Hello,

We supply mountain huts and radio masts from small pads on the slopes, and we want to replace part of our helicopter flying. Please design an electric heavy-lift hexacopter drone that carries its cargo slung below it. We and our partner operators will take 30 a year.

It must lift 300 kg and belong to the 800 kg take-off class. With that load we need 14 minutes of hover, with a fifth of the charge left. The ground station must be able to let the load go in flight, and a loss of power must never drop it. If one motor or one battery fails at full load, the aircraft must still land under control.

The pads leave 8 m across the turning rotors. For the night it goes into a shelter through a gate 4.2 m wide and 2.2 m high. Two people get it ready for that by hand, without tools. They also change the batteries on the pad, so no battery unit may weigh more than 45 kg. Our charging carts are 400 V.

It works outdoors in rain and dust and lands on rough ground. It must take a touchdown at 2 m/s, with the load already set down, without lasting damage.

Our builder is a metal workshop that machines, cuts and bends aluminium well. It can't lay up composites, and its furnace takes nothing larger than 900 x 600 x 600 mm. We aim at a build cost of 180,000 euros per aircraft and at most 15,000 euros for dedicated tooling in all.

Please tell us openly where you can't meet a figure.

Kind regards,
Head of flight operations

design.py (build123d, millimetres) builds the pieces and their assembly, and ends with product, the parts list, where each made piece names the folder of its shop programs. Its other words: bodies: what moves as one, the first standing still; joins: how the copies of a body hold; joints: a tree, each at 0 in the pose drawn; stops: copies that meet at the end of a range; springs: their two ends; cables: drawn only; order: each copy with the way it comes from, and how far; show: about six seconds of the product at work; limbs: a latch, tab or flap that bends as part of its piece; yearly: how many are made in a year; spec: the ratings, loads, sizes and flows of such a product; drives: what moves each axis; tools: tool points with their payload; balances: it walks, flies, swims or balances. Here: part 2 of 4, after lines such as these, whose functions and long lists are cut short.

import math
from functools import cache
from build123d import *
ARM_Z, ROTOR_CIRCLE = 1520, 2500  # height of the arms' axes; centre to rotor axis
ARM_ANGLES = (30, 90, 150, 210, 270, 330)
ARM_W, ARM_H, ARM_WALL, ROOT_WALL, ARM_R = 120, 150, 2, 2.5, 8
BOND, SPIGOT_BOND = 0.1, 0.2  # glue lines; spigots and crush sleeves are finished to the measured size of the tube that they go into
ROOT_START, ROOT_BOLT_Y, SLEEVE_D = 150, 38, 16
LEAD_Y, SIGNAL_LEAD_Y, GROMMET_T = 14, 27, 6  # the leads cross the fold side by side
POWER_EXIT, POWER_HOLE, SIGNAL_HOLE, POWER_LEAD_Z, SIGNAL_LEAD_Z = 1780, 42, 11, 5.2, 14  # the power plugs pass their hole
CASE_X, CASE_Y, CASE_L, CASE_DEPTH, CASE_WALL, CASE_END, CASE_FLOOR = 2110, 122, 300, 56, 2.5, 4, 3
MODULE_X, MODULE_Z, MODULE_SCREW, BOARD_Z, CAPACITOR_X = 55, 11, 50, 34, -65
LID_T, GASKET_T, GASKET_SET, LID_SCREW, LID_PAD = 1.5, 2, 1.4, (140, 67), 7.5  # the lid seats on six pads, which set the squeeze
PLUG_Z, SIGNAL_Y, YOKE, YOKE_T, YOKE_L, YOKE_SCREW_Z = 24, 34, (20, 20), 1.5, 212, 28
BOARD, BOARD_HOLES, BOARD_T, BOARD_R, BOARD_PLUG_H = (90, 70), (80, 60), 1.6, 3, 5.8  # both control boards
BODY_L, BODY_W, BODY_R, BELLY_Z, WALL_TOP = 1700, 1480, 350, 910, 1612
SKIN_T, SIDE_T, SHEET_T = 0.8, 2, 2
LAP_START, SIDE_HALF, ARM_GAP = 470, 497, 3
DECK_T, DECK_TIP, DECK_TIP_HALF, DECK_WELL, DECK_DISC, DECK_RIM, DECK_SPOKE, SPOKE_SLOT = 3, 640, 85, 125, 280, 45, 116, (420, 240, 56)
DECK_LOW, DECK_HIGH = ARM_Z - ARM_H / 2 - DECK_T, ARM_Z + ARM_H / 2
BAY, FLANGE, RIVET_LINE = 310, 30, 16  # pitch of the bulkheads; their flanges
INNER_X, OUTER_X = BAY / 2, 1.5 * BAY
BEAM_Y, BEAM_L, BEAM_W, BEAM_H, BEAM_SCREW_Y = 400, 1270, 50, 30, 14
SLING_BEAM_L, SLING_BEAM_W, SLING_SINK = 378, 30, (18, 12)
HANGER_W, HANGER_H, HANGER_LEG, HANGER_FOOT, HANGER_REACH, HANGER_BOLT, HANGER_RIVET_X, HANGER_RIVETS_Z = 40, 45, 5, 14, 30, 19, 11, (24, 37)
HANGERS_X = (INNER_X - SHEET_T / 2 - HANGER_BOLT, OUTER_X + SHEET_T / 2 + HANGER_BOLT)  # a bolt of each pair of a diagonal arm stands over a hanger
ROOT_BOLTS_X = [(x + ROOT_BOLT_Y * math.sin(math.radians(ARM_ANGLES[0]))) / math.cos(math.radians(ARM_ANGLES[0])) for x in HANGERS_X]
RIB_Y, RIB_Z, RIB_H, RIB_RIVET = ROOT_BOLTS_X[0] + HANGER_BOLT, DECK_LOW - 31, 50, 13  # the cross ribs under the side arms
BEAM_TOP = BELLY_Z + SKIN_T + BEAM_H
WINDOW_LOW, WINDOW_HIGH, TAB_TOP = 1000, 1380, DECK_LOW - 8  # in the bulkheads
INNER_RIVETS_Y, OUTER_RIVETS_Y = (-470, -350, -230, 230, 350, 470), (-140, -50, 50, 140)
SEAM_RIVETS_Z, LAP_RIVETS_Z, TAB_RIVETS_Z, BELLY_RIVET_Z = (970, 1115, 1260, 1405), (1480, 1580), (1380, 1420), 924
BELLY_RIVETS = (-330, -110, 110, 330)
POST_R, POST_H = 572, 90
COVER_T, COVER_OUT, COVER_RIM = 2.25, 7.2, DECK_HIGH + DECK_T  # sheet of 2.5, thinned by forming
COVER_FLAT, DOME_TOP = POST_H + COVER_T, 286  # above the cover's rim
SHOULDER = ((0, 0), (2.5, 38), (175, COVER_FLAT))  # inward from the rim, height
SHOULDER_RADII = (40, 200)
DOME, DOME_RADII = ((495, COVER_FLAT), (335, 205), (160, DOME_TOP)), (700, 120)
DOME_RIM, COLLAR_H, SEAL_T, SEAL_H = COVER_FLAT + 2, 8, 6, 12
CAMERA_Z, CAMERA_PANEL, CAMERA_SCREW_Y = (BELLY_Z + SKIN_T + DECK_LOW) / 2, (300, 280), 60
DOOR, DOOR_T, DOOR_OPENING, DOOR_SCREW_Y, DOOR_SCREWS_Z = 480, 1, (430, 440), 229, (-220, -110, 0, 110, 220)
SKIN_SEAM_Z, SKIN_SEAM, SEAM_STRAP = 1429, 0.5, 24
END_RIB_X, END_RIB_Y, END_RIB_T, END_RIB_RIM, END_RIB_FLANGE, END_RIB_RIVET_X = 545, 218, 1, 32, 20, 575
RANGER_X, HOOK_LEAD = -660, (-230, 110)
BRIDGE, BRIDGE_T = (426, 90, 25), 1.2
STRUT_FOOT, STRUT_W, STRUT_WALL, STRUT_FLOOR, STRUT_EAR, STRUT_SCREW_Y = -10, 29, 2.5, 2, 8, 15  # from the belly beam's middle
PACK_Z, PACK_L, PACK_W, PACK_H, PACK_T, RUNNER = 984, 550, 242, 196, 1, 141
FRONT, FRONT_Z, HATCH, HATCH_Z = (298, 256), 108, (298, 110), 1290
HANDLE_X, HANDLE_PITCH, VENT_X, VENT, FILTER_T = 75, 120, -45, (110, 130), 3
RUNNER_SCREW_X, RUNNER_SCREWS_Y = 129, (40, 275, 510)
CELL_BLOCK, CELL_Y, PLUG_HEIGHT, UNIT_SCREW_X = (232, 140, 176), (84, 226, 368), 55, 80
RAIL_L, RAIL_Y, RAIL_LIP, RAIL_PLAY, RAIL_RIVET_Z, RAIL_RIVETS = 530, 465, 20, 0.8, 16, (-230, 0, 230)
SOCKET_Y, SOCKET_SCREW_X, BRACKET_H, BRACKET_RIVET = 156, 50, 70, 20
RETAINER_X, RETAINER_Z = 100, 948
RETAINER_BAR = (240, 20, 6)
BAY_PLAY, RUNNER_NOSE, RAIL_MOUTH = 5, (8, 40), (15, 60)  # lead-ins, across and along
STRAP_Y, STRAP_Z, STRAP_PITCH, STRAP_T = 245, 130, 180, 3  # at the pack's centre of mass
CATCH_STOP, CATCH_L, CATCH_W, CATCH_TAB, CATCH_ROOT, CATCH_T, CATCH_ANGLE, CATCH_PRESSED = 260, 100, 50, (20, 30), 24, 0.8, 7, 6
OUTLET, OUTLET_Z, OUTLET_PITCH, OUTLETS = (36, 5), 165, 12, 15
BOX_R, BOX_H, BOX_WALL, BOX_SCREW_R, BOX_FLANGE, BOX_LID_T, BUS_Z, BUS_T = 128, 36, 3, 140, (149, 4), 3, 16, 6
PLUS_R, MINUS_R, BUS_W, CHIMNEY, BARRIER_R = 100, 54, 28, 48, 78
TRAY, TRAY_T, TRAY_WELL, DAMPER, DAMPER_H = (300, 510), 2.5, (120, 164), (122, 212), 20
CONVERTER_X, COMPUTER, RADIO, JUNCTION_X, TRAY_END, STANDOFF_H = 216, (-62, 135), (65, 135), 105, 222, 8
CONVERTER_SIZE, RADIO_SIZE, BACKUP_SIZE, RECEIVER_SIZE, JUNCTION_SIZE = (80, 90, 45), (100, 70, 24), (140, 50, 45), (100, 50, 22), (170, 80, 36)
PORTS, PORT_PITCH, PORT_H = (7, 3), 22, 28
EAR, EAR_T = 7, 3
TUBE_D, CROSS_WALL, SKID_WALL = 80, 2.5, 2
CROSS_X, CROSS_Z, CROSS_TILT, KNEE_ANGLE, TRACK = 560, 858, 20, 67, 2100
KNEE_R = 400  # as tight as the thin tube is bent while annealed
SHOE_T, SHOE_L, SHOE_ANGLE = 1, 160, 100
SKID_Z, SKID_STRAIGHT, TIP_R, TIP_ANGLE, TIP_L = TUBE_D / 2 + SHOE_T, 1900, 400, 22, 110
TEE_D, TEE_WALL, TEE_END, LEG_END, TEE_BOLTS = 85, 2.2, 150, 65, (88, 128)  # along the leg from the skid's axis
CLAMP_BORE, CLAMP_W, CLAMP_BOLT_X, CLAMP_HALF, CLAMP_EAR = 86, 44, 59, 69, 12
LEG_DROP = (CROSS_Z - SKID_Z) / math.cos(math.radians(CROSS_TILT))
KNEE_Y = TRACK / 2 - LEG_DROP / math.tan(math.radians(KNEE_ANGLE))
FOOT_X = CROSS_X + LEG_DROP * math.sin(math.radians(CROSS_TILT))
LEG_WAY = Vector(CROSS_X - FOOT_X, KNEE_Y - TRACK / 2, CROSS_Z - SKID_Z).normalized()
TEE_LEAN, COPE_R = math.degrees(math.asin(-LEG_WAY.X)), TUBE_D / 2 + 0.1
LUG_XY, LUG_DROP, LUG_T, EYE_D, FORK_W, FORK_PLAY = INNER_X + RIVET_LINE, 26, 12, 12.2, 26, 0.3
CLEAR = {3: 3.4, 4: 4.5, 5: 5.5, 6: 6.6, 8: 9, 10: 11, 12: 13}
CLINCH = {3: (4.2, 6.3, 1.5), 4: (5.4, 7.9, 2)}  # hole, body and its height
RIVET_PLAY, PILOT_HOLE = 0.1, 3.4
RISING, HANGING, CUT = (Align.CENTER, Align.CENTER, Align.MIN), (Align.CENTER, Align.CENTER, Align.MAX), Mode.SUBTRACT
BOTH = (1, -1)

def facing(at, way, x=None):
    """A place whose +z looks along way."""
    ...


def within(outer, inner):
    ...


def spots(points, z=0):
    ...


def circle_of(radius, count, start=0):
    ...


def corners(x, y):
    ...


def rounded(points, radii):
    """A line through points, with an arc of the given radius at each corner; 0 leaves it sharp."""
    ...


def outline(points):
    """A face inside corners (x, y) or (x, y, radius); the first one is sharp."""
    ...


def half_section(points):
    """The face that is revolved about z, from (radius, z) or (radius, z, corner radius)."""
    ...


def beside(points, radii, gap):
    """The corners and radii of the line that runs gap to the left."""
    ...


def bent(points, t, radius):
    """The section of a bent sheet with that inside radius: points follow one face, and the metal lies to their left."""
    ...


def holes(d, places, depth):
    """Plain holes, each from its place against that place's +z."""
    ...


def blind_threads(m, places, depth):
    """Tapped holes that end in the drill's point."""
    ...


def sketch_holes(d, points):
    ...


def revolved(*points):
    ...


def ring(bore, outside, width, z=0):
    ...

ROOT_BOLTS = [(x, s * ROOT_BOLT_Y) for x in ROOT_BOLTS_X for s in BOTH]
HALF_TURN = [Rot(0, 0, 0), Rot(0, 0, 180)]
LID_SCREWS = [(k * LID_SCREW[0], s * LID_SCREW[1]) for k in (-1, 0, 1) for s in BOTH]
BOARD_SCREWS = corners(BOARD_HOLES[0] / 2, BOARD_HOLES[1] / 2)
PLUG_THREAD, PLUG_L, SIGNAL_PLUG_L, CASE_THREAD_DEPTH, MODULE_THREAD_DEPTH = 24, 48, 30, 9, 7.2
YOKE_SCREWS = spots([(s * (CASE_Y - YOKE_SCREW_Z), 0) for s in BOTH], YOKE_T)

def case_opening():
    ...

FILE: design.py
@cache
def make_inverter_gasket():
    with BuildPart() as gasket:
        with BuildSketch():
            RectangleRounded(CASE_L, ARM_H, 2)
            add(case_opening(), mode=CUT)
            sketch_holes(LID_PAD + 0.5, LID_SCREWS)
        extrude(amount=GASKET_T)
    return gasket.part


@cache
def make_inverter_yoke():
    """A channel across the arm; two above and two below carry both cases."""
    with BuildPart() as yoke:
        Box(YOKE_L, *YOKE, align=RISING)
        with Locations(Pos(0, 0, YOKE_T)):
            Box(YOKE_L, YOKE[0] - 2 * YOKE_T, YOKE[1], align=RISING, mode=CUT)
        holes(CLEAR[5], YOKE_SCREWS, YOKE_T)
        holes(CLEAR[4], [Pos(0, 0, YOKE_T)], YOKE_T)
    return yoke.part


MODULE_FLANGE, MODULE_H = 6, 18


@cache
def make_power_module():
    with BuildPart() as module:
        Box(2 * MODULE_SCREW + 14, 62, MODULE_FLANGE, align=RISING)
        Box(BOARD[0], BOARD[1], MODULE_H, align=RISING)
        with Locations(*BOARD_SCREWS):
            Cylinder(3.5, BOARD_Z - MODULE_Z, align=RISING)
        holes(CLEAR[5], spots([(s * MODULE_SCREW, 0) for s in BOTH], MODULE_FLANGE), MODULE_FLANGE)
        holes(3, spots(BOARD_SCREWS, BOARD_Z - MODULE_Z), 8)
    return module.part


CAPACITOR = (110, 70, 40)


@cache
def make_capacitor():
    with BuildPart() as capacitor:
        Box(*CAPACITOR, align=RISING)
        fillet(capacitor.edges().filter_by(Axis.Z), 6)
    return capacitor.part


def make_power_plug():
    """M24 x 1.5 socket with its plug."""
    r = PLUG_THREAD / 2
    return revolved((0, -10), (r, -10), (r, 0), (19, 0), (19, 6), (16, 6), (16, 12), (20, 14), (20, 32), (14, PLUG_L), (0, PLUG_L))


def make_signal_plug():
    return revolved((0, -8), (6, -8), (6, 0), (8.5, 0), (8.5, 16), (6, SIGNAL_PLUG_L), (0, SIGNAL_PLUG_L))


def bare_board():
    with BuildPart() as board:
        with BuildSketch():
            RectangleRounded(*BOARD, BOARD_R)
            sketch_holes(3.2, BOARD_SCREWS)
        extrude(amount=BOARD_T)
    return board.part


@cache
def make_inverter_board():
    return bare_board()


@cache
def make_flight_control_board():
    return bare_board()


# ---------------------------------------------------------------- centre frame
ARM_TURNS = [Rot(0, 0, a) for a in ARM_ANGLES]
plan_of = lambda places: [(p.position.X, p.position.Y) for p in places]
DECK_BOLTS = plan_of(within(ARM_TURNS, spots(ROOT_BOLTS)))
DECK_RIVETS = [(s * (x + RIVET_LINE), y) for s in BOTH for x, row in ((INNER_X, INNER_RIVETS_Y), (OUTER_X, OUTER_RIVETS_Y)) for y in row]
END_RIB_RIVETS = corners(END_RIB_RIVET_X, DOOR_SCREW_Y)
BOX_SCREWS, POSTS, DAMPERS = circle_of(BOX_SCREW_R, 6), circle_of(POST_R, 6), corners(*DAMPER)
ears = lambda size: [(s * (size[0] / 2 + EAR), 0) for s in BOTH]
CONVERTERS = within(HALF_TURN, [Pos(CONVERTER_X, 0)])
CONVERTER_SCREWS = plan_of(within(CONVERTERS, spots(ears(CONVERTER_SIZE))))


def deck(ribs, drilled):
    """A hexagon with a spoke along each arm."""
    tips = plan_of(within(ARM_TURNS, spots([(DECK_TIP, -DECK_TIP_HALF), (DECK_TIP, DECK_TIP_HALF)])))
    with BuildSketch() as windows:
        RegularPolygon(tips[0][0] - DECK_RIM, 6, major_radius=False, rotation=30)
        Circle(DECK_DISC, mode=CUT)
        for turn in ARM_ANGLES[:3]:
            Rectangle(3 * DECK_TIP, DECK_SPOKE, rotation=turn, mode=CUT)
        for x in ribs:
            with Locations((x, 0), (-x, 0)):
                Rectangle(36, 3 * DECK_TIP, mode=CUT)
    with BuildPart() as plate:
        with BuildSketch() as plan:
            Polygon(*tips, align=None)
            fillet(plan.vertices(), 30)
            for window in windows.faces().filter_by(lambda f: f.area > 4000):
                add(window.fillet_2d(10, window.vertices()), mode=CUT)
            Circle(DECK_WELL, mode=CUT)
            with PolarLocations(SPOKE_SLOT[0], 6, ARM_ANGLES[0]):
                SlotOverall(*SPOKE_SLOT[1:], mode=CUT)
            sketch_holes(CLEAR[10], DECK_BOLTS)
            for d, points in drilled.items():
                sketch_holes(d, points)
        extrude(amount=DECK_T)
    return plate.part


@cache
def make_upper_deck():
    return deck((), {CLEAR[4]: CONVERTER_SCREWS, CLEAR[5]: DAMPERS, CLEAR[6]: POSTS})


@cache
def make_lower_deck():
    return deck((INNER_X + RIVET_LINE, OUTER_X + RIVET_LINE), {CLEAR[4]: BOX_SCREWS, 5 + RIVET_PLAY: DECK_RIVETS, 4 + RIVET_PLAY: END_RIB_RIVETS})


BEAM_SCREWS_Y = [s * BEAM_Y + k * BEAM_SCREW_Y for s in BOTH for k in BOTH]
RAIL_RIVETS_YZ = [(s * RAIL_Y + y, PACK_Z - RAIL_RIVET_Z) for s in BOTH for y in RAIL_RIVETS]
BRACKET_RIVETS_YZ = [(s * (SOCKET_Y - 1 - RIVET_LINE), PACK_Z + PLUG_HEIGHT + k * BRACKET_RIVET) for s in BOTH for k in BOTH]
RIB_RIVETS_YZ = [(s * (RIB_Y + 1 + RIVET_LINE), RIB_Z + k * RIB_RIVET) for s in BOTH for k in BOTH]
HANGER_RIVETS = [facing((s * HANGER_RIVET_X, HANGER_LEG - HANGER_BOLT, z), (0, 1, 0)) for s in BOTH for z in HANGER_RIVETS_Z]


def hanger_at(x, y, z, toward, up=-1):
    """The origin is the thread's mouth; toward is the way from the web to the thread."""
    return facing((x, y, z), (0, 0, up), Vector(toward).cross(Vector(0, 0, up)))


INNER_HANGER_Y, OUTER_HANGER_Y = (y for x, y in DECK_BOLTS[0:4:2])
INNER_HANGERS = [hanger_at(HANGERS_X[0], s * INNER_HANGER_Y, DECK_LOW, (-1, 0)) for s in BOTH]
OUTER_HANGERS = [hanger_at(HANGERS_X[1], s * OUTER_HANGER_Y, DECK_LOW, (1, 0)) for s in BOTH]
RIB_HANGERS = [hanger_at(s * ROOT_BOLT_Y, ROOT_BOLTS_X[0], DECK_LOW, (0, -1)) for s in BOTH]
SLING_HANGERS = [hanger_at(HANGERS_X[0], s * LUG_XY, BEAM_TOP, (-1, 0), 1) for s in BOTH]
rivets_yz = lambda hangers: [(p.position.Y, p.position.Z) for p in within(hangers, HANGER_RIVETS)]


@cache
def make_hanger():
    """Leads the pull of an arm bolt or a sling bolt straight into a web, past the thin flange."""
    back, toe = -HANGER_BOLT, HANGER_REACH - HANGER_BOLT
    section = [(back, 0), (toe, 0), (toe, HANGER_FOOT, 2), (back + HANGER_LEG, HANGER_FOOT, 5.5), (back + HANGER_LEG, HANGER_H, 2), (back, HANGER_H)]
    with BuildPart() as hanger:
        extrude(Plane.YZ * outline(section), HANGER_W / 2, both=True)
        holes(10, [Pos(0, 0, HANGER_FOOT)], HANGER_FOOT)
        holes(5 + RIVET_PLAY, HANGER_RIVETS, HANGER_LEG)
    return hanger.part


def bulkhead(half, top_spans, end_span, top_rivets, end_rivets, post, web_holes, sole_holes):
    """A web at x = 0, flanged toward +x against the beams, the lower deck and the side walls."""
    t, knee, back = SHEET_T, 2 * SHEET_T, -SHEET_T / 2
    low, high = BEAM_TOP + knee, DECK_LOW - knee
    with BuildPart() as part:
        with BuildSketch(Plane.YZ.offset(back)):
            with Locations((0, (low + high) / 2)):
                Rectangle(2 * (half - knee), high - low)
            with Locations((0, (WINDOW_LOW + WINDOW_HIGH) / 2)):
                RectangleRounded(210, WINDOW_HIGH - WINDOW_LOW, 30, mode=CUT)
            for s in BOTH:
                add(outline([(s * 280, WINDOW_LOW), (s * 385, WINDOW_LOW, 16), (s * post, WINDOW_LOW + (385 - post) / 0.6, 16), (s * post, WINDOW_LOW, 16)]), mode=CUT)
                add(outline([(s * 570, WINDOW_LOW), (s * 700, WINDOW_LOW, 30), (s * 700, WINDOW_HIGH, 30), (s * 210, WINDOW_HIGH, 20), (s * 440, WINDOW_LOW, 30)]), mode=CUT)
            sketch_holes(4 + RIVET_PLAY, RAIL_RIVETS_YZ + BRACKET_RIVETS_YZ)
            for d, points in web_holes.items():
                sketch_holes(d + RIVET_PLAY, points)
        extrude(amount=t)
        extrude(Plane.XZ * bent([(back, low + 5), (back, BEAM_TOP), (FLANGE + back, BEAM_TOP)], t, t), 700, both=True)
        for start, end in top_spans:
            extrude(Plane.XZ.offset(-start) * bent([(FLANGE + back, DECK_LOW), (back, DECK_LOW), (back, high - 5)], t, t), end - start, dir=(0, 1, 0))
        for s in BOTH:
            path = [(FLANGE + back, s * half), (back, s * half), (back, s * (half - knee - 5))][::s]
            extrude(Pos(0, 0, end_span[0]) * bent(path, t, t), end_span[1] - end_span[0], dir=(0, 0, 1))
        holes(5 + RIVET_PLAY, spots([(RIVET_LINE, y) for y in top_rivets], DECK_LOW), t)
        for m, row in sole_holes.items():
            holes(CLEAR[m], spots([(RIVET_LINE, y) for y in row], BEAM_TOP + t), t)
        holes(4 + RIVET_PLAY, [facing((RIVET_LINE, s * half, z), (0, s, 0)) for s in BOTH for z in end_rivets], t)
    return part.part


@cache
def make_inner_bulkhead():
    return bulkhead(BODY_W / 2, [(-500, -200), (200, 500)], (TAB_TOP - 72, TAB_TOP), INNER_RIVETS_Y, TAB_RIVETS_Z, 205,
                    {4: RIB_RIVETS_YZ, 5: rivets_yz(INNER_HANGERS + SLING_HANGERS)}, {6: BEAM_SCREWS_Y, 12: (-LUG_XY, LUG_XY)})


@cache
def make_outer_bulkhead():
    return bulkhead(BODY_W / 2 - SKIN_T, [(-170, 170)], (BEAM_TOP + 9, TAB_TOP), OUTER_RIVETS_Y, SEAM_RIVETS_Z, 175, {5: rivets_yz(OUTER_HANGERS)}, {6: BEAM_SCREWS_Y})


CLAMP_BOLTS = corners(CLAMP_BOLT_X, BEAM_SCREW_Y)
BEAM_THREADS = [(s * (x + RIVET_LINE), k * BEAM_SCREW_Y) for s in BOTH for x in (INNER_X, OUTER_X) for k in BOTH]
BEAM_BOLTS = [(s * CROSS_X + x, y) for s in BOTH for x, y in CLAMP_BOLTS]
SLING_BOLTS, SLING_LUGS = ([(s * x, 0) for s in BOTH] for x in (HANGERS_X[0], LUG_XY))
STRUT_X, STRUT_Y = DECK_BOLTS[3]  # a gear strut stands under the outer pair's other bolt
STRUT_THREADS, BEAM_THREAD_DEPTH = [(s * STRUT_X, STRUT_SCREW_Y) for s in BOTH], 16


def ladder(length, width, lands):
    """Two cheeks, with a land at each group of holes; lands are (from, to) on one half."""
    edges = sorted(s * x for land in lands for x in land for s in BOTH)
    with BuildPart() as part:
        with BuildSketch():
            RectangleRounded(length, width, 5)
            for start, end in zip(edges[1::2], edges[2::2]):
                with Locations(((start + end) / 2, 0)):
                    RectangleRounded(end - start, width - 7, 9, mode=CUT)
        extrude(amount=BEAM_H)
    return part.part


@cache
def make_belly_beam():
    inner, outer = INNER_X + RIVET_LINE, OUTER_X + RIVET_LINE
    ribs = [(x - 2, x + 2) for x in (inner / 3, inner + BAY / 3, inner + 2 * BAY / 3)]
    lands = [*ribs, (inner - 9, inner + 9), (outer - 9, STRUT_X + BEAM_H / 2), (CROSS_X + CLAMP_BOLT_X - 10, BEAM_L / 2)]
    with BuildPart() as beam:
        add(ladder(BEAM_L, BEAM_W, lands))
        blind_threads(6, spots(BEAM_THREADS, BEAM_H), BEAM_THREAD_DEPTH)
        holes(8, spots(BEAM_BOLTS + STRUT_THREADS, BEAM_H), BEAM_H)
    return beam.part


STRUT_H, STRUT_THREAD_DEPTH = DECK_LOW - BEAM_TOP, 17
STRUT_AXIS = Vector(STRUT_FOOT, 0), Vector(STRUT_Y - BEAM_Y - 2, STRUT_H)
STRUT_HEAD, STRUT_EAR_HOLE = facing((STRUT_Y - BEAM_Y, STRUT_H, 0), (0, 1, 0)), facing((STRUT_SCREW_Y, STRUT_EAR, 0), (0, 1, 0))


@cache
def make_gear_strut():
    """Takes a leg's 8 kN from the belly beam straight up into an arm root, past the thin bulkhead; it buckles at 29 kN. y is up here."""
    foot, top = STRUT_AXIS
    up = (top - foot).normalized()
    half, (right, left) = STRUT_W / 2 / up.Y, (BEAM_W / 2 - 1, foot.X + up.X / up.Y * STRUT_EAR)
    with BuildPart() as strut:
        extrude(outline([(foot.X - half, 0), (right, 0), (right, STRUT_EAR, 2), (left + half, STRUT_EAR, 6.2), (top.X + half, top.Y), (top.X - half, top.Y)]),
                BEAM_H / 2, both=True)
        with BuildSketch(Plane.XY.offset(STRUT_FLOOR - BEAM_H / 2)):
            SlotCenterPoint((foot + top) / 2 - up * 8, top - up * 42, STRUT_W - 2 * STRUT_WALL)
        extrude(amount=BEAM_H, mode=CUT)
        blind_threads(10, [STRUT_HEAD], STRUT_THREAD_DEPTH)
        holes(CLEAR[8], [STRUT_EAR_HOLE], STRUT_EAR)
    return strut.part


@cache
def make_sling_beam():
    """Takes the inward pull of two sling legs. It is fitted with its counterbores down."""
    with BuildPart() as beam:
        add(ladder(SLING_BEAM_L, SLING_BEAM_W, [(38, 42), (HANGERS_X[0] - 15, SLING_BEAM_L / 2)]))
        holes(CLEAR[10], spots(SLING_BOLTS, BEAM_H), BEAM_H)
        holes(SLING_SINK[0], spots(SLING_BOLTS, BEAM_H), SLING_SINK[1])
        holes(EYE_D, spots(SLING_LUGS, BEAM_H), BEAM_H)
    return beam.part


SLOT, RAIL_WALL = 2 * PACK_T + RAIL_PLAY, 2
RAIL_SECTION = [(0, -RAIL_RIVET_Z - 8), (RAIL_WALL, -RAIL_RIVET_Z - 8), (RAIL_WALL, -3), (RAIL_LIP, -3), (RAIL_LIP, 0), (11.5, 0), (11.5, SLOT), (RAIL_LIP, SLOT),
                (RAIL_LIP, SLOT + 2), (9, SLOT + 2), (9, 0), (0, 0)]
RAIL_RIVET_PLACES = [facing((RAIL_WALL, y, -RAIL_RIVET_Z), (1, 0, 0)) for y in RAIL_RIVETS]


@cache
def make_pack_rail():
    """A shelf with a slot for the pack's runner. At its ends the slot is cut back aslant: the pack is set down on the bare shelf and pushed in."""
    with BuildPart() as rail:
        extrude(Plane.XZ * outline(RAIL_SECTION), RAIL_L / 2, both=True)
        for s in BOTH:
            mouth = [(RAIL_LIP, s * RAIL_L / 2), (RAIL_LIP - RAIL_MOUTH[0], s * RAIL_L / 2), (RAIL_LIP, s * (RAIL_L / 2 - RAIL_MOUTH[1]))]
            extrude(outline(mouth), SLOT + 2, dir=(0, 0, 1), mode=CUT)
        holes(4 + RIVET_PLAY, RAIL_RIVET_PLACES, RAIL_WALL)
    return rail.part


def bracket(height, rivet_z, d, points):
    """A U between two bulkheads, with holes at the points (x, z) of its web."""
    half = (BAY - SHEET_T) / 2
    with BuildPart() as part:
        extrude(bent([(-half, FLANGE), (-half, 0), (half, 0), (half, FLANGE)], SHEET_T, SHEET_T), height / 2, both=True)
        holes(d, [facing((x, 0, z), (0, -1, 0)) for x, z in points], SHEET_T)
        holes(4 + RIVET_PLAY, [facing((s * half, RIVET_LINE + 1, k * rivet_z), (s, 0, 0)) for s in BOTH for k in BOTH], SHEET_T)
    return part.part


@cache
def make_socket_bracket():
    return bracket(BRACKET_H, BRACKET_RIVET, CLEAR[5], [(s * SOCKET_SCREW_X, 0) for s in BOTH])


@cache
def make_cross_rib():
    return bracket(RIB_H, RIB_RIVET, 5 + RIVET_PLAY, [(p.position.X, p.position.Z - RIB_Z) for p in within(RIB_HANGERS, HANGER_RIVETS)])


# ---------------------------------------------------------------- skin
FLAT_X, FLAT_Y = BODY_L / 2 - BODY_R, BODY_W / 2 - BODY_R
GEAR_BOLTS = [(x, s * BEAM_Y + y) for s in BOTH for x, y in BEAM_BOLTS]
RANGER_SCREWS = [(0, s * 22) for s in BOTH]
BAYS_X = (-BAY, 0, BAY)
HATCH_SCREWS = corners(HATCH[0] / 2 - 9, HATCH[1] / 2 - 9)
RETAINERS = [(x + s * RETAINER_X, RETAINER_Z) for x in BAYS_X for s in BOTH]
HATCH_NUTS = [(x + a, HATCH_Z + b) for x in BAYS_X for a, b in HATCH_SCREWS]
SEAM_RIVETS, LAP_RIVETS = ([(s * (OUTER_X + RIVET_LINE), z) for s in BOTH for z in row] for row in (SEAM_RIVETS_Z, LAP_RIVETS_Z))
TAB_RIVETS, SILL_RIVETS = [(s * (INNER_X + RIVET_LINE), z) for s in BOTH for z in TAB_RIVETS_Z], [(x, BELLY_RIVET_Z) for x in BELLY_RIVETS]
CAMERA_RIVETS = corners(CAMERA_PANEL[0] / 2 - 12, CAMERA_PANEL[1] / 2 - 12)
DOOR_SCREWS = [(s * DOOR_SCREW_Y, z) for s in BOTH for z in DOOR_SCREWS_Z]
SIDES = [turn * facing((0, -BODY_W / 2, 0), (0, -1, 0), (1, 0, 0)) for turn in HALF_TURN]  # x along the wall, y up, z outward
ENDS = [turn * facing((-BODY_L / 2, 0, 0), (-1, 0, 0), (0, -1, 0)) for turn in HALF_TURN]


@cache
def make_belly_panel():
    t, knee, lip = SKIN_T, 3 * SKIN_T, BELLY_RIVET_Z - BELLY_Z + 10
    x, y = BODY_L / 2 - t, BODY_W / 2
    with BuildPart() as belly:
        with BuildSketch():
            RectangleRounded(2 * (x - knee), 2 * (y - knee), BODY_R - knee)
            sketch_holes(CLEAR[8], GEAR_BOLTS)
            sketch_holes(CLEAR[12], corners(LUG_XY, LUG_XY))
            sketch_holes(CLEAR[4], [(RANGER_X + a, b) for a, b in RANGER_SCREWS])
            sketch_holes(SIGNAL_HOLE, [(RANGER_X, 0), HOOK_LEAD])
            sketch_holes(4 + RIVET_PLAY, END_RIB_RIVETS)
        extrude(amount=t)
        for turn in HALF_TURN:
            extrude(turn * (Plane.XZ * bent([(x - 10, 0), (x, 0), (x, lip)], t, 2 * t)), FLAT_Y - 15, both=True)
            extrude(turn * (Plane.YZ * bent([(y - 10, 0), (y, 0), (y, lip)], t, 2 * t)), LAP_START - 20, both=True)
        holes(4 + RIVET_PLAY, within([Pos(0, 0, -BELLY_Z) * wall for wall in SIDES + ENDS], spots(SILL_RIVETS)), 2 * t)
    return belly.part


def end_skin(low, high, inset=0, start=LAP_START):
    """A strip round the nose, with both of its rolled corners."""
    x, y = inset - BODY_L / 2, BODY_W / 2 - inset
    extrude(Pos(0, 0, low) * bent([(-start, y), (x, y), (x, -y), (-start, -y)], SKIN_T, BODY_R - SKIN_T - inset), high - low, dir=(0, 0, 1))


def end_panel(door):
    middle = ENDS[0] * Pos(0, CAMERA_Z)
    with BuildPart() as panel:
        end_skin(BELLY_Z, SKIN_SEAM_Z)
        holes(4 + RIVET_PLAY, within(SIDES, spots(SEAM_RIVETS)) + within(ENDS[:1], spots(SILL_RIVETS)), SKIN_T)
        holes(CLEAR[4], within([middle], spots(DOOR_SCREWS)), SKIN_T)
        if door:
            with BuildSketch(Plane(middle)):
                RectangleRounded(*DOOR_OPENING, 25)
            extrude(amount=-SKIN_T, mode=CUT)
    return panel.part


@cache
def make_nose_panel():
    return end_panel(True)


@cache
def make_tail_panel():
    return end_panel(False)


@cache
def make_upper_skin():
    """The band above the seam of nose and tail, notched for the arms."""
    sill, centre, across = ARM_Z - ARM_H / 2 - ARM_GAP, Vector(-FLAT_X, FLAT_Y), Vector(0, 1).rotate(Axis.Z, ARM_ANGLES[2])
    edges = [ARM_ANGLES[2] + math.degrees(math.asin((s * (ARM_W / 2 + ARM_GAP) - centre.dot(across)) / BODY_R)) for s in BOTH]
    notch = [centre, *[centre + Vector(2 * BODY_R, 0).rotate(Axis.Z, a) for a in edges]]
    with BuildPart() as band:
        end_skin(SKIN_SEAM_Z + SKIN_SEAM, WALL_TOP)
        for s in BOTH:
            extrude(Pos(0, 0, sill) * outline([(p.X, s * p.Y) for p in notch]), 2 * ARM_H, dir=(0, 0, 1), mode=CUT)
        fillet(band.edges().filter_by(GeomType.LINE).filter_by_position(Axis.Z, sill - 0.1, sill + 0.1), ARM_R + ARM_GAP)
        holes(4 + RIVET_PLAY, within(SIDES, spots(LAP_RIVETS)), SKIN_T)
    return band.part

@cache
def make_seam_strap():
    """Bonded behind that seam."""
    with BuildPart() as strap:
        end_skin(SKIN_SEAM_Z - SEAM_STRAP / 2, SKIN_SEAM_Z + SEAM_STRAP / 2, SKIN_T, SIDE_HALF)
    return strap.part


END_RIB_H, END_RIB_FRONT = DECK_LOW - BELLY_Z - SKIN_T, BODY_L / 2 - SKIN_T
END_RIB_NUTS = [facing((END_RIB_FRONT, DOOR_SCREW_Y, z), (1, 0, 0)) for z in DOOR_SCREWS_Z]


@cache
def make_end_rib():
    """A flanged frame between belly and lower deck; two of them back the thin skin of nose or tail. z is 0 at its middle."""
    t, y, half, tip = END_RIB_T, END_RIB_Y, END_RIB_H / 2, END_RIB_Y + END_RIB_FLANGE
    with BuildPart() as rib:
        with BuildSketch(Plane.XZ.offset(-y)):
            with Locations(((END_RIB_X + END_RIB_FRONT - 2 * t) / 2, 0)):
                Rectangle(END_RIB_FRONT - 2 * t - END_RIB_X, END_RIB_H - 4 * t)
                RectangleRounded(END_RIB_FRONT - END_RIB_X - 2 * END_RIB_RIM, END_RIB_H - 2 * END_RIB_RIM, 60, mode=CUT)
        extrude(amount=t, dir=(0, 1, 0))
        extrude(bent([(END_RIB_FRONT - 10, y), (END_RIB_FRONT, y), (END_RIB_FRONT, tip)], t, t), DOOR_SCREWS_Z[-1] + 12, both=True)
        for s in BOTH:
            extrude(Plane.YZ.offset(END_RIB_X) * bent([(tip, s * half), (y, s * half), (y, s * (half - 10))][::s], t, t), END_RIB_FRONT - END_RIB_X - 10, dir=(1, 0, 0))
        holes(CLINCH[4][0], END_RIB_NUTS, t)
        holes(4 + RIVET_PLAY, [facing((END_RIB_RIVET_X, DOOR_SCREW_Y, s * half), (0, 0, s)) for s in BOTH], t)
    return rib.part


@cache
def make_side_panel():
    """Three battery bays, each with a service opening above it."""
    with BuildPart() as panel:
        with BuildSketch():
            with Locations((0, (BELLY_Z + WALL_TOP) / 2)):
                RectangleRounded(2 * SIDE_HALF, WALL_TOP - BELLY_Z, 3)
            with Locations((0, ARM_Z + ARM_H / 2)):
                RectangleRounded(ARM_W + 2 * ARM_GAP, 2 * (ARM_H + ARM_GAP), ARM_R + ARM_GAP, mode=CUT)
            with Locations(*[(x, PACK_Z + PACK_H / 2) for x in BAYS_X]):
                RectangleRounded(2 * RUNNER + 4, PACK_H + 2 * BAY_PLAY, 3, mode=CUT)
            with Locations(*[(x, PACK_Z + PACK_H) for x in BAYS_X]):
                RectangleRounded(CATCH_TAB[0] + 6, 42, 3, mode=CUT)  # the catch's tab passes, its shoulders do not
            with Locations(*[(x, HATCH_Z) for x in BAYS_X]):
                RectangleRounded(HATCH[0] - 36, HATCH[1] - 24, 12, mode=CUT)
            sketch_holes(4 + RIVET_PLAY, SEAM_RIVETS + LAP_RIVETS + TAB_RIVETS + SILL_RIVETS)
            sketch_holes(CLINCH[4][0], HATCH_NUTS)
            sketch_holes(CLEAR[5], RETAINERS)
        extrude(amount=SIDE_T)
    return panel.part


BAR_THREADS = [(s * RETAINER_X, 0) for s in BOTH]


@cache
def make_retainer_bar():
    """Backs the side panel and holds the studs of a bay's two retainers."""
    with BuildPart() as bar:
        with BuildSketch():
            RectangleRounded(*RETAINER_BAR[:2], 4)
            sketch_holes(5, BAR_THREADS)
        extrude(amount=RETAINER_BAR[2])
    return bar.part


@cache
def make_sensor_bridge():
    """A channel from one end rib to the other, bonded behind the camera and above the rangefinder."""
    length, half, flange = BRIDGE[0], BRIDGE[1] / 2, BRIDGE[2]
    with BuildPart() as bridge:
        extrude(Plane.XZ * bent([(-half, flange), (-half, 0), (half, 0), (half, flange)], BRIDGE_T, BRIDGE_T), length / 2, both=True)
        for d, points in ((CLEAR[4], RANGER_SCREWS), (CLEAR[5], [point[::-1] for point in CAMERA_SCREWS]), (CAMERA_HOLE, [(0, 0)])):
            holes(d, spots(points, BRIDGE_T), BRIDGE_T)
    return bridge.part


HATCH_T = 1.2


def hatch(hole):
    with BuildPart() as part:
        with BuildSketch():
            RectangleRounded(*HATCH, 6)
            sketch_holes(CLEAR[4], HATCH_SCREWS)
            if hole:
                Circle(hole / 2, mode=CUT)
        extrude(amount=HATCH_T)
    return part.part


@cache
def make_service_hatch():
    return hatch(0)


@cache
def make_switch_hatch():
    return hatch(20.5)


@cache
def make_arming_switch():
    with BuildPart() as switch:
        revolve(half_section([(0, -22), (10, -22), (10, 0), (52, 0), (52, 30, 8), (0, 30)]), Axis.Z)
        with BuildSketch(Plane.XY.offset(30)):
            SlotOverall(130, 26)
        extrude(amount=24)
    return switch.part


def make_master_switch():
    return revolved((0, -22), (10, -22), (10, 0), (19, 0), (19, 10, 3), (12, 10), (12, 18), (0, 18))


def make_ground_socket():
    return revolved((0, -22), (10, -22), (10, 0), (16, 0), (16, 4), (14, 4), (14, 20, 3), (0, 20))


CAMERA_SCREWS, CAMERA_HOLE = [(s * CAMERA_SCREW_Y, 0) for s in BOTH], 18


def nose_plate(size, radius, screws=()):
    with BuildPart() as plate:
        with BuildSketch():
            RectangleRounded(*size, radius)
            sketch_holes(4 + RIVET_PLAY, CAMERA_RIVETS)
            sketch_holes(CLEAR[5], CAMERA_SCREWS)
            Circle(CAMERA_HOLE / 2, mode=CUT)
            if screws:
                sketch_holes(CLEAR[4], screws)
        extrude(amount=DOOR_T)
    return plate.part


@cache
def make_nose_door():
    return nose_plate((DOOR, DOOR), 20, DOOR_SCREWS)


@cache
def make_camera_panel():
    return nose_plate(CAMERA_PANEL, 14)


@cache
def make_nose_camera():
    with BuildPart() as camera:
        with BuildSketch():
            SlotOverall(220, 96)
        extrude(amount=26)
        fillet(camera.faces().sort_by(Axis.Z)[-1].edges(), 12)
        revolve(half_section([(0, 20), (36, 20), (36, 48), (30, 48), (30, 42), (0, 50)]), Axis.Z)
        holes(5, [facing((x, y, 0), (0, 0, -1)) for x, y in CAMERA_SCREWS], 12)
    return camera.part


@cache
def make_rangefinder():
    with BuildPart() as ranger:
        Box(44, 60, 30, align=HANGING)
        with Locations(Pos(0, 0, -72)):
            Cylinder(52, 70, rotation=(0, 90, 0))
        fillet(ranger.edges().filter_by(GeomType.CIRCLE).filter_by(lambda e: abs(e.center().X) > 34), 10)
        holes(20, [facing((-35, 0, -72 + s * 18), (-1, 0, 0)) for s in BOTH], 6)
        holes(4, spots(RANGER_SCREWS), 10)
    return ranger.part


def under_line(points, radii, inset, floor):
    """The half section under a line that climbs toward the axis, inset from it and carried down to floor."""
    points, radii = beside(points, radii, inset)
    (r0, z0), (r1, z1) = points[:2]
    return half_section([(0, floor), (r0 + (floor - z0) * (r1 - r0) / (z1 - z0), floor), *[(*p, r) for p, r in zip(points[1:], radii)], points[-1]])


def cover_body(inset, skirt=0):
    """All that lies under the cover's outer face (inset 0) or inner face (inset COVER_T), from skirt below its rim, with the stump of the collar."""
    side = under_line([*[(BODY_R + COVER_OUT - step, z) for step, z in SHOULDER], (0, COVER_FLAT)], SHOULDER_RADII, inset, -skirt)
    run, rise = DOME[0][0] - DOME[1][0], DOME[1][1] - COVER_FLAT
    foot = DOME[0][0] - (COVER_T + BOND) * math.hypot(run, rise) / rise
    points, radii = beside([(foot + 15, COVER_FLAT), (foot, COVER_FLAT), (foot - run / 4, COVER_FLAT + rise / 4)], [15], inset)
    with BuildPart() as body:
        with Locations(Pos(0, 0, -skirt)):
            Box(2 * FLAT_X, 2 * FLAT_Y, COVER_FLAT - inset + skirt, align=RISING)
        for turn, (x, y) in zip((0, 90, 180, 270), 2 * [(FLAT_X, FLAT_Y), (FLAT_Y, FLAT_X)]):
            add(Rot(0, 0, turn) * Pos(x, y) * Solid.revolve(side, 90, Axis.Z))
            add(Rot(0, 0, turn) * Pos(x, -y) * Solid.extrude(side, (0, 2 * y, 0)))
        revolve(half_section([(0, COVER_FLAT - 20), (points[0][0], COVER_FLAT - 20), points[0], (*points[1], radii[0]), points[2], (0, points[2][1])]), Axis.Z)
    return body.part


def dome_body(inset, skirt=0):
    return Solid.revolve(under_line([*DOME, (0, DOME_TOP)], DOME_RADII, inset, DOME_RIM - skirt), 360, Axis.Z)


POST_HOLE, ANTENNA_HOLE = 10, 17  # wide, so that the cover can grow in the sun


@cache
def make_top_cover():
    with BuildPart() as cover:
        add(cover_body(0))
        add(cover_body(COVER_T, 5), mode=CUT)
        split(bisect_by=Plane.XY.offset(COVER_FLAT + COLLAR_H), keep=Keep.BOTTOM)
        holes(POST_HOLE, spots(POSTS, COVER_FLAT), 2 * COVER_T)
    return cover.part


@cache
def make_dome():
    with BuildPart() as dome:
        add(dome_body(0))
        add(dome_body(COVER_T, 5), mode=CUT)
        holes(ANTENNA_HOLE, [Pos(0, 0, DOME_TOP)], 2 * COVER_T)
    return dome.part


@cache
def make_cover_seal():
    with BuildPart() as seal:
        with BuildSketch():
            RectangleRounded(BODY_L + 2 * SEAL_T, BODY_W + 2 * SEAL_T, BODY_R + SEAL_T)
            RectangleRounded(BODY_L, BODY_W, BODY_R, mode=CUT)
            Rectangle(2 * SIDE_HALF, BODY_W + 2 * SIDE_T, mode=CUT)
        extrude(amount=SEAL_H)
    return seal.part


POST_STUD = 12


@cache
def make_cover_post():
    with BuildPart() as post:
        with BuildSketch():
            RegularPolygon(7, 6, major_radius=False)
        extrude(amount=POST_H)
        Cylinder(3, POST_STUD, align=HANGING)
        holes(6, [Pos(0, 0, POST_H)], 16)
    return post.part


def make_satellite_antenna():
    return revolved((0, -20), (8, -20), (8, 0), (126, 0), (126, 14, 7), (70, 22, 300), (0, 22))


# ---------------------------------------------------------------- battery pack
PACK_LIP, WALL_HALF, LID_UNDER = 22, PACK_W / 2 - 4, PACK_H - PACK_T
HOOD_SCREWS = spots([(s * RUNNER_SCREW_X, y) for s in BOTH for y in RUNNER_SCREWS_Y], 2 * PACK_T) + spots([(0, 13), (0, PACK_L - 13)], PACK_H)
MANAGER, MANAGER_Y, MANAGER_SCREWS = (130, 18, 80), 462, [(s * 50, 0) for s in BOTH]
PACK_FACE, PACK_BACK = facing((0, 0, 0), (0, -1, 0), (1, 0, 0)), facing((0, PACK_L, PLUG_HEIGHT), (0, 1, 0), (1, 0, 0))
HANDLE_SCREWS = [(HANDLE_X, FRONT_Z + s * HANDLE_PITCH / 2) for s in BOTH]
FRONT_RIVETS = [(-WALL_HALF + 14, z) for z in (16, PACK_H - 13)]
UNIT_SCREWS, PLUG_NOSE, SOCKET_GAP = [(s * UNIT_SCREW_X, 0) for s in BOTH], (70, 34), 4
STRAPS = [facing((s * PACK_W / 2, STRAP_Y, STRAP_Z), (s, 0, 0), (0, 1, 0)) for s in BOTH]
STRAP_RIVETS, CATCH_RIVETS = [(s * STRAP_PITCH / 2, 0) for s in BOTH], [(s * CATCH_W / 4, CATCH_ROOT / 2 + 2) for s in BOTH]
CATCH = Pos(0, SIDE_T + CATCH_STOP + CATCH_L, PACK_H)


def point_runners():
    for s in BOTH:
        nose = [(s * RUNNER, PACK_L), (s * (RUNNER - RUNNER_NOSE[0]), PACK_L), (s * RUNNER, PACK_L - RUNNER_NOSE[1])]
        extrude(outline(nose), 2 * PACK_T, dir=(0, 0, 1), mode=CUT)


@cache
def make_pack_tray():
    """The floor, whose edges are the runners, with front and back wall. The cells take up a flight's heat; the charger blows it out through vent and slots."""
    t = PACK_T
    with BuildPart() as tray:
        with Locations((0, PACK_L / 2)):
            Box(2 * RUNNER, PACK_L - 4 * t, t, align=RISING)
        path = [(PACK_LIP, LID_UNDER), (0, LID_UNDER), (0, 0), (PACK_L, 0), (PACK_L, LID_UNDER), (PACK_L - PACK_LIP, LID_UNDER)]
        extrude(Plane.YZ * bent(path, t, t), WALL_HALF, both=True)
        holes(CLINCH[3][0], HOOD_SCREWS, 2 * t)
        holes(CLEAR[4], within([Pos(0, MANAGER_Y)], spots(MANAGER_SCREWS, t)), t)
        holes(3 + RIVET_PLAY, within([PACK_FACE], spots(FRONT_RIVETS)), t)
        holes(CLEAR[5], within([PACK_FACE], spots(HANDLE_SCREWS)) + within([PACK_BACK], spots(UNIT_SCREWS)), t)
        for place, size in ((PACK_FACE * Pos(VENT_X, FRONT_Z), VENT), (PACK_BACK, [side + 2 for side in PLUG_NOSE])):
            with BuildSketch(Plane(place)):
                RectangleRounded(*size, 5)
            extrude(amount=-t, mode=CUT)
        with BuildSketch(Plane(PACK_BACK * Pos(0, PLUG_HEIGHT - OUTLET_Z))):
            with GridLocations(OUTLET_PITCH, 0, OUTLETS, 1):
                SlotOverall(*OUTLET, rotation=90)
        extrude(amount=-t, mode=CUT)
        point_runners()
    return tray.part


@cache
def make_pack_hood():
    t, x = PACK_T, PACK_W / 2
    with BuildPart() as hood:
        path = [(RUNNER, 2 * t), (x, 2 * t), (x, PACK_H), (-x, PACK_H), (-x, 2 * t), (-RUNNER, 2 * t)]
        extrude(Plane.XZ * bent(path, t, t), PACK_L, dir=(0, 1, 0))
        holes(CLEAR[3], HOOD_SCREWS, t)
        holes(4 + RIVET_PLAY, within(STRAPS, spots(STRAP_RIVETS)) + within([CATCH], spots(CATCH_RIVETS)), t)
        point_runners()
    return hood.part


@cache
def make_pack_catch():
    """A leaf on the hood. It stops the pack half out, with its weight still on the rails, until both straps are held and its tab is pressed down."""
    reach = CATCH_L + CATCH_TAB[1]
    slope = Rot(-CATCH_ANGLE, 0, 0)
    with BuildPart() as catch:
        path = [(-reach * math.cos(math.radians(CATCH_ANGLE)), reach * math.sin(math.radians(CATCH_ANGLE))), (0, 0), (CATCH_ROOT, 0)]
        extrude(Plane.YZ * bent(path, CATCH_T, 5 * CATCH_T), CATCH_W / 2, both=True)
        with Locations(*[slope * Pos(s * (CATCH_TAB[0] + CATCH_W) / 2, -reach) for s in BOTH]):
            Box(CATCH_W, 2 * CATCH_TAB[1], 4 * CATCH_T, mode=CUT)
        holes(4 + RIVET_PLAY, spots(CATCH_RIVETS, CATCH_T), CATCH_T)
    return catch.part


@cache
def make_carrying_strap():
    end = STRAP_PITCH / 2
    with BuildPart() as strap:
        extrude(Plane.XZ * bent([(-end - 12, 0), (12 - end, 0), (32 - end, 13), (end - 32, 13), (end - 12, 0), (end + 12, 0)], STRAP_T, 6), 12.5, both=True)
        holes(4 + RIVET_PLAY, spots(STRAP_RIVETS, STRAP_T), STRAP_T)
    return strap.part


@cache
def make_pack_front():
    with BuildPart() as front:
        with BuildSketch():
            with Locations((0, FRONT_Z)):
                RectangleRounded(*FRONT, 8)
            with Locations((VENT_X, FRONT_Z)):
                with GridLocations(0, VENT[1] / 10, 1, 10):
                    SlotOverall(VENT[0] - 4, 10, mode=CUT)
            sketch_holes(CLEAR[5], HANDLE_SCREWS)
            sketch_holes(3 + RIVET_PLAY, FRONT_RIVETS)
        extrude(amount=SIDE_T)
    return front.part


@cache
def make_vent_filter():
    with BuildPart() as mat:
        with BuildSketch():
            RectangleRounded(VENT[0] + 16, VENT[1] + 8, 5)
        extrude(amount=FILTER_T)
    return mat.part


@cache
def make_pack_handle():
    half = HANDLE_PITCH / 2
    with BuildPart() as handle:
        extrude(Plane.YZ * bent([(half + 7, 0), (half + 7, 46), (-half - 7, 46), (-half - 7, 0)], 14, 8), 9, both=True)
        holes(5, [facing((0, s * half, 0), (0, 0, -1)) for s in BOTH], 12)
    return handle.part


CELL_POST_X, CELL_POST_H, MONITOR = 80, 3, (70, 50, 10)


@cache
def make_cell_module():
    """Thirty-six pouch cells between two end plates, with a terminal at each end and their monitor between them."""
    with BuildPart() as module:
        Box(*CELL_BLOCK, align=RISING)
        with Locations(Pos(0, 0, CELL_BLOCK[2])):
            Box(*MONITOR, align=RISING)
        with Locations(*[(s * CELL_POST_X, 0, CELL_BLOCK[2]) for s in BOTH]):
            Cylinder(9, CELL_POST_H, align=RISING)
    return module.part


UNIT_DEPTH, UNIT_TOP = 62, 40


@cache
def make_disconnect_unit():
    """Two contactors and the fuse stand on it; its plug reaches through the back wall. The origin is the plug's root, z rearward, y down."""
    with BuildPart() as unit:
        Box(200, 2 * UNIT_TOP, UNIT_DEPTH, align=HANGING)
        with BuildSketch():
            RectangleRounded(*PLUG_NOSE, 5)
        extrude(amount=24)
        with Locations(*[facing((s * 70, -UNIT_TOP, -UNIT_DEPTH / 2), (0, -1, 0)) for s in BOTH]):
            Cylinder(24, 58, align=RISING)
        with Locations(Pos(0, -UNIT_TOP - 12, -UNIT_DEPTH / 2)):
            Cylinder(14, 70, rotation=(0, 90, 0))
        holes(5, spots(UNIT_SCREWS), 12)
    return unit.part


@cache
def make_management_unit():
    with BuildPart() as unit:
        Box(*MANAGER, align=RISING)
        fillet(unit.edges().filter_by(Axis.Y), 5)
        holes(4, [facing((x, y, 0), (0, 0, -1)) for x, y in MANAGER_SCREWS], 10)
    return unit.part


SOCKET_DEPTH = BODY_W / 2 + SIDE_T - PACK_L - SOCKET_Y - SOCKET_GAP


@cache
def make_pack_socket():
    with BuildPart() as socket:
        Box(2 * SOCKET_SCREW_X + 20, 56, SOCKET_DEPTH, align=RISING)
        with BuildSketch(Plane.XY.offset(SOCKET_DEPTH)):
            RectangleRounded(PLUG_NOSE[0] + 4, PLUG_NOSE[1] + 3, 5)
        extrude(amount=-22, mode=CUT)
        chamfer(socket.faces().sort_by(Axis.Z)[-1].inner_wires()[0].edges(), 3)
        holes(5, [facing((s * SOCKET_SCREW_X, 0, 0), (0, 0, -1)) for s in BOTH], 12)
    return socket.part


def make_retainer_stud():
    return revolved((0, -8), (2.5, -8), (2.5, 0), (10, 0), (10, 2.35), (4, 2.35), (4, 12.45), (7, 12.45), (7, 14), (0, 14))


@cache
def make_retainer_lever():
    with BuildPart() as lever:
        with BuildSketch(Plane.XY.offset(2.4)):
            SlotCenterPoint((0, 15), (0, 0), 22)
            Circle(4.05, mode=CUT)
        extrude(amount=10)
    return lever.part


# ---------------------------------------------------------------- distribution and avionics
bus_terminals = lambda radius: plan_of(within(ARM_TURNS, spots([(radius, s * LEAD_Y) for s in BOTH])))
bus_taps = lambda radius: circle_of(radius, 2)  # for the converters
bus_screws = lambda radius: [point for k, point in enumerate(circle_of(radius, 6)) if k % 3]
bus_entries = lambda radius: circle_of(radius, 6, ARM_ANGLES[0])
bus_threads = lambda radius: bus_terminals(radius) + bus_taps(radius) + bus_entries(radius)


FUSE_D, FUSE_H, TERMINAL_D, TERMINAL_H, BOX_PAD = 20, 50, 12, 30, 9
bus_outlets = lambda radius: bus_terminals(radius) + bus_taps(radius)
CHIMNEY_D = CHIMNEY + 2 * BOX_WALL


@cache
def make_distribution_case():
    """A wall parts the two poles, and the signal leads pass in a chimney of their own. The gaps round the packs' terminals drain it."""
    inside, (flange, flange_t) = BOX_R - BOX_WALL, BOX_FLANGE
    with BuildPart() as case:
        revolve(half_section([(CHIMNEY / 2, 0), (BOX_R, 0, 6), (BOX_R, BOX_H - flange_t), (flange, BOX_H - flange_t), (flange, BOX_H), (inside, BOX_H),
                              (inside, BOX_WALL, 3), (CHIMNEY / 2, BOX_WALL)]), Axis.Z)
        add(ring(CHIMNEY, CHIMNEY_D, BOX_H + GASKET_SET + BOX_LID_T))
        add(ring(2 * BARRIER_R - 2, 2 * BARRIER_R + 2, BOX_H))
        with Locations(*bus_screws(PLUS_R), *bus_screws(MINUS_R)):
            Cylinder(6, BUS_Z, align=RISING)
        with Locations(*spots(BOX_SCREWS, BOX_H)):
            Cylinder(BOX_PAD / 2, GASKET_SET, align=RISING)
        holes(PILOT_HOLE, spots(bus_screws(PLUS_R) + bus_screws(MINUS_R), BUS_Z), 13)
        holes(TERMINAL_D + 1, spots(bus_entries(PLUS_R) + bus_entries(MINUS_R), BOX_WALL), BOX_WALL)
        holes(CLEAR[4], spots(BOX_SCREWS, BOX_H + GASKET_SET), flange_t + GASKET_SET)
    return case.part


def box_cover(t, play, screw_hole):
    """Only the insulated heads of fuses and terminals stand through it."""
    with BuildPart() as cover:
        with BuildSketch():
            Circle(BOX_FLANGE[0])
            for d, points in ((CHIMNEY_D, [(0, 0)]), (FUSE_D, bus_outlets(PLUS_R)), (TERMINAL_D, bus_outlets(MINUS_R))):
                sketch_holes(d + play, points)
            sketch_holes(screw_hole, BOX_SCREWS)
        extrude(amount=t)
    return cover.part


@cache
def make_distribution_lid():
    return box_cover(BOX_LID_T, 0.8, CLEAR[4])


@cache
def make_distribution_gasket():
    return box_cover(GASKET_T, -0.6, BOX_PAD + 0.5)


def bus_ring(radius):
    with BuildPart() as bus:
        with BuildSketch():
            Circle(radius + BUS_W / 2)
            Circle(radius - BUS_W / 2 + 3, mode=CUT)
            sketch_holes(6, bus_threads(radius))
            sketch_holes(CLEAR[4], bus_screws(radius))
        extrude(amount=BUS_T)
    return bus.part


@cache
def make_plus_busbar():
    return bus_ring(PLUS_R)


@cache
def make_minus_busbar():
    return bus_ring(MINUS_R)


def make_fuse():
    """Its insulated holder is screwed into the bar from above, through the lid; the lead plugs into its head and latches."""
    r = FUSE_D / 2
    return revolved((0, -BUS_T), (3, -BUS_T), (3, 0), (r, 0), (r, FUSE_H - 6), (6, FUSE_H - 6), (6, FUSE_H), (0, FUSE_H))


def make_bus_terminal():
    """Screwed into the bar; a lead plugs into it and latches."""
    return revolved((0, -BUS_T), (3, -BUS_T), (3, 0), (TERMINAL_D / 2, 0), (TERMINAL_D / 2, TERMINAL_H), (0, TERMINAL_H))


COMPUTERS, RADIOS = within(HALF_TURN, [Pos(*COMPUTER) * Rot(0, 0, 90)]), within(HALF_TURN, [Pos(*RADIO)])
JUNCTIONS = within(HALF_TURN, [Pos(JUNCTION_X, 0) * Rot(0, 0, 90)])
BACKUP, RECEIVER = (Pos(0, s * TRAY_END) for s in BOTH)
TRAY_UNITS = [*[(place, JUNCTION_SIZE) for place in JUNCTIONS], *[(place, RADIO_SIZE) for place in RADIOS], (BACKUP, BACKUP_SIZE), (RECEIVER, RECEIVER_SIZE)]
TRAY_NUTS = plan_of([place * ear for place, size in TRAY_UNITS for ear in spots(ears(size))])
STANDOFFS = plan_of(within(COMPUTERS, spots(BOARD_SCREWS)))


@cache
def make_avionics_tray():
    with BuildPart() as tray:
        with BuildSketch():
            RectangleRounded(*TRAY, 25)
            RectangleRounded(*TRAY_WELL, 10, mode=CUT)  # the leads come up here; their plugs pass it
            with Locations(*RADIOS, *COMPUTERS):
                RectangleRounded(60, 44, 10, mode=CUT)
            with Locations(*JUNCTIONS):
                RectangleRounded(130, 44, 12, mode=CUT)
            sketch_holes(CLEAR[5], DAMPERS)
            sketch_holes(CLINCH[4][0], TRAY_NUTS)
            sketch_holes(CLINCH[3][0], STANDOFFS)
        extrude(amount=TRAY_T)
    return tray.part


@cache
def eared_box(size):
    """An avionics unit with a ribbed top and a mounting ear at each end."""
    with BuildPart() as unit:
        Box(*size, align=RISING)
        fillet(unit.edges().filter_by(Axis.Z), 5)
        with Locations(Pos(0, 0, size[2])):
            with GridLocations(0, size[1] / 5, 1, 4):
                Box(size[0], 4, 3, align=HANGING, mode=CUT)
        with BuildSketch():
            SlotCenterToCenter(size[0] + 2 * EAR, 12)
            sketch_holes(CLEAR[4], ears(size))
        extrude(amount=EAR_T)
    return unit.part


@cache
def make_junction_box():
    """Its keyed sockets, with their plugs in them, stand on top."""
    with BuildPart() as unit:
        add(eared_box(JUNCTION_SIZE))
        with GridLocations(PORT_PITCH, PORT_PITCH, *PORTS):
            Cylinder(7.5, JUNCTION_SIZE[2] + PORT_H, align=RISING)
    return unit.part


def make_damper():
    return revolved((0, -11), (2.5, -11), (2.5, 0), (10, 0), (10, 3), (8, 10), (10, DAMPER_H - 3), (10, DAMPER_H), (2.5, DAMPER_H), (2.5, DAMPER_H - 8), (0, DAMPER_H - 8))


# ---------------------------------------------------------------- landing gear
CROSS_TUBES = within(HALF_TURN, [Pos(CROSS_X, 0, CROSS_Z) * Rot(0, -CROSS_TILT, 0)])


def tee_place(sx, sy):
    """On the skid's axis, z up the leg, x toward the skid's middle."""
    way = Vector(sx * LEG_WAY.X, sy * LEG_WAY.Y, LEG_WAY.Z)
    inward = Vector(-sx, 0, 0)
    return facing((sx * FOOT_X, sy * TRACK / 2, SKID_Z), way, inward - way * inward.dot(way))


TEES = [tee_place(sx, sy) for sx in BOTH for sy in BOTH]
TEE_HOLES = [facing((0, s * TEE_D / 2, z), (0, s, 0)) for s in BOTH for z in TEE_BOLTS]
LEG_HOLES = within([CROSS_TUBES[0].inverse() * tee for tee in TEES[:2]], TEE_HOLES)
LEG_TIP = (TRACK / 2 - LEG_END * math.cos(math.radians(KNEE_ANGLE)), -LEG_DROP + LEG_END * math.sin(math.radians(KNEE_ANGLE)))
CROSS_PATH = [(0, -LEG_TIP[0], LEG_TIP[1]), (0, -KNEE_Y, 0), (0, KNEE_Y, 0), (0, *LEG_TIP)]
TIP_CORNER = TIP_R * math.tan(math.radians(TIP_ANGLE / 2))
SKID_TIP = Pos(SKID_STRAIGHT / 2 + TIP_CORNER, 0, 0) * Rot(0, 90 - TIP_ANGLE, 0) * Pos(0, 0, TIP_CORNER + TIP_L)
SKID_PATH = [(-SKID_TIP.position.X, 0, SKID_TIP.position.Z), *[(s * (SKID_STRAIGHT / 2 + TIP_CORNER), 0, 0) for s in (-1, 1)], tuple(SKID_TIP.position)]


def bent_tube(points, radius, wall, drilled=()):
    path = rounded(points, [radius] * 2)
    with BuildPart() as tube:
        with BuildSketch(Plane(path @ 0, z_dir=path % 0)):
            Circle(TUBE_D / 2)
            Circle(TUBE_D / 2 - wall, mode=CUT)
        sweep(path=path)
        if drilled:
            holes(CLEAR[8], drilled, 12)
    return tube.part


@cache
def make_cross_tube():
    """Bent from annealed 7075-O tube, then solution treated and aged to T6 before it is drilled. Its paint cures cold, to keep the temper."""
    return bent_tube(CROSS_PATH, KNEE_R, CROSS_WALL, LEG_HOLES)


@cache
def make_skid():
    return bent_tube(SKID_PATH, TIP_R, SKID_WALL)


@cache
def make_skid_tee():
    """A sleeve for the leg, coped to the skid and reaching down to its middle. The bolts across it work as shear pins, and their lock nuts are only snug."""
    with BuildPart() as tee:
        with BuildSketch():
            Circle(TEE_D / 2)
            Circle(TEE_D / 2 - TEE_WALL, mode=CUT)
        extrude(amount=TEE_END)
        Cylinder(COPE_R, 2 * TEE_D, rotation=(0, 90 - TEE_LEAN, 0), mode=CUT)
        holes(CLEAR[8], TEE_HOLES, 12)
    return tee.part


def make_skid_cap():
    plug = TUBE_D / 2 - SKID_WALL + 0.3
    return revolved((0, 20), (plug - 4, 0), (plug - 4, -22), (plug - 1, -22), (plug, -18), (plug, 0), (TUBE_D / 2, 0), (TUBE_D / 2, 28, 26), (0, 28))


@cache
def make_wear_shoe():
    with BuildPart() as shoe:
        section = Pos(0, 0, -TUBE_D / 2 - SHOE_T / 2) * Face.make_rect(SHOE_L, SHOE_T, Plane.XZ)
        revolve(Rot(-SHOE_ANGLE / 2, 0, 0) * section, Axis.X, SHOE_ANGLE)
    return shoe.part


SADDLE_H = BELLY_Z - CROSS_Z
clamp_holes = lambda y: [facing((x, y, z), (0, y, 0)) for x, z in CLAMP_BOLTS]


@cache
def make_gear_saddle():
    """The tube's axis is z here, and y is up."""
    with BuildPart() as saddle:
        with BuildSketch():
            Rectangle(2 * CLAMP_HALF, SADDLE_H, align=(Align.CENTER, Align.MIN))
            Circle(CLAMP_BORE / 2, mode=CUT)
        extrude(amount=CLAMP_W / 2, both=True)
        holes(CLEAR[8], clamp_holes(SADDLE_H), SADDLE_H)
    return saddle.part


@cache
def make_gear_cap():
    """Its eye takes the pin of a cargo module."""
    side = [(CLAMP_HALF, 0), (CLAMP_HALF, -CLAMP_EAR, 2), (CLAMP_BORE / 2 + 5, -CLAMP_EAR, 5.5), (40, -34, 30), (28, -44, 8), (28, -88, 12)]
    with BuildPart() as cap:
        with BuildSketch():
            add(outline([*[(-x, *rest) for x, *rest in side], *side[::-1]]))
            Circle(CLAMP_BORE / 2, mode=CUT)
            with Locations((0, -66)):
                RectangleRounded(44, 32, 7, mode=CUT)
        extrude(amount=CLAMP_W / 2, both=True)
        holes(CLEAR[8], clamp_holes(-CLAMP_EAR), CLAMP_EAR)
    return cap.part


def make_clamp_liner():
    return ring(TUBE_D, CLAMP_BORE + 0.8, CLAMP_W, -CLAMP_W / 2)


# ---------------------------------------------------------------- sling and hook
LUG_R, LUG_STUD, LUG_COLLAR, LUG_THREAD = 16, 51, (18, 6), 23
LUG_HOLE = facing((0, LUG_T / 2, -LUG_DROP), (0, 1, 0))
LUG_EAR = [(0, -LUG_DROP - LUG_R), (LUG_R, -LUG_DROP - LUG_R, LUG_R - 2), (LUG_R, -LUG_COLLAR[1]), (LUG_COLLAR[0], -LUG_COLLAR[1]), (LUG_COLLAR[0], 0)]
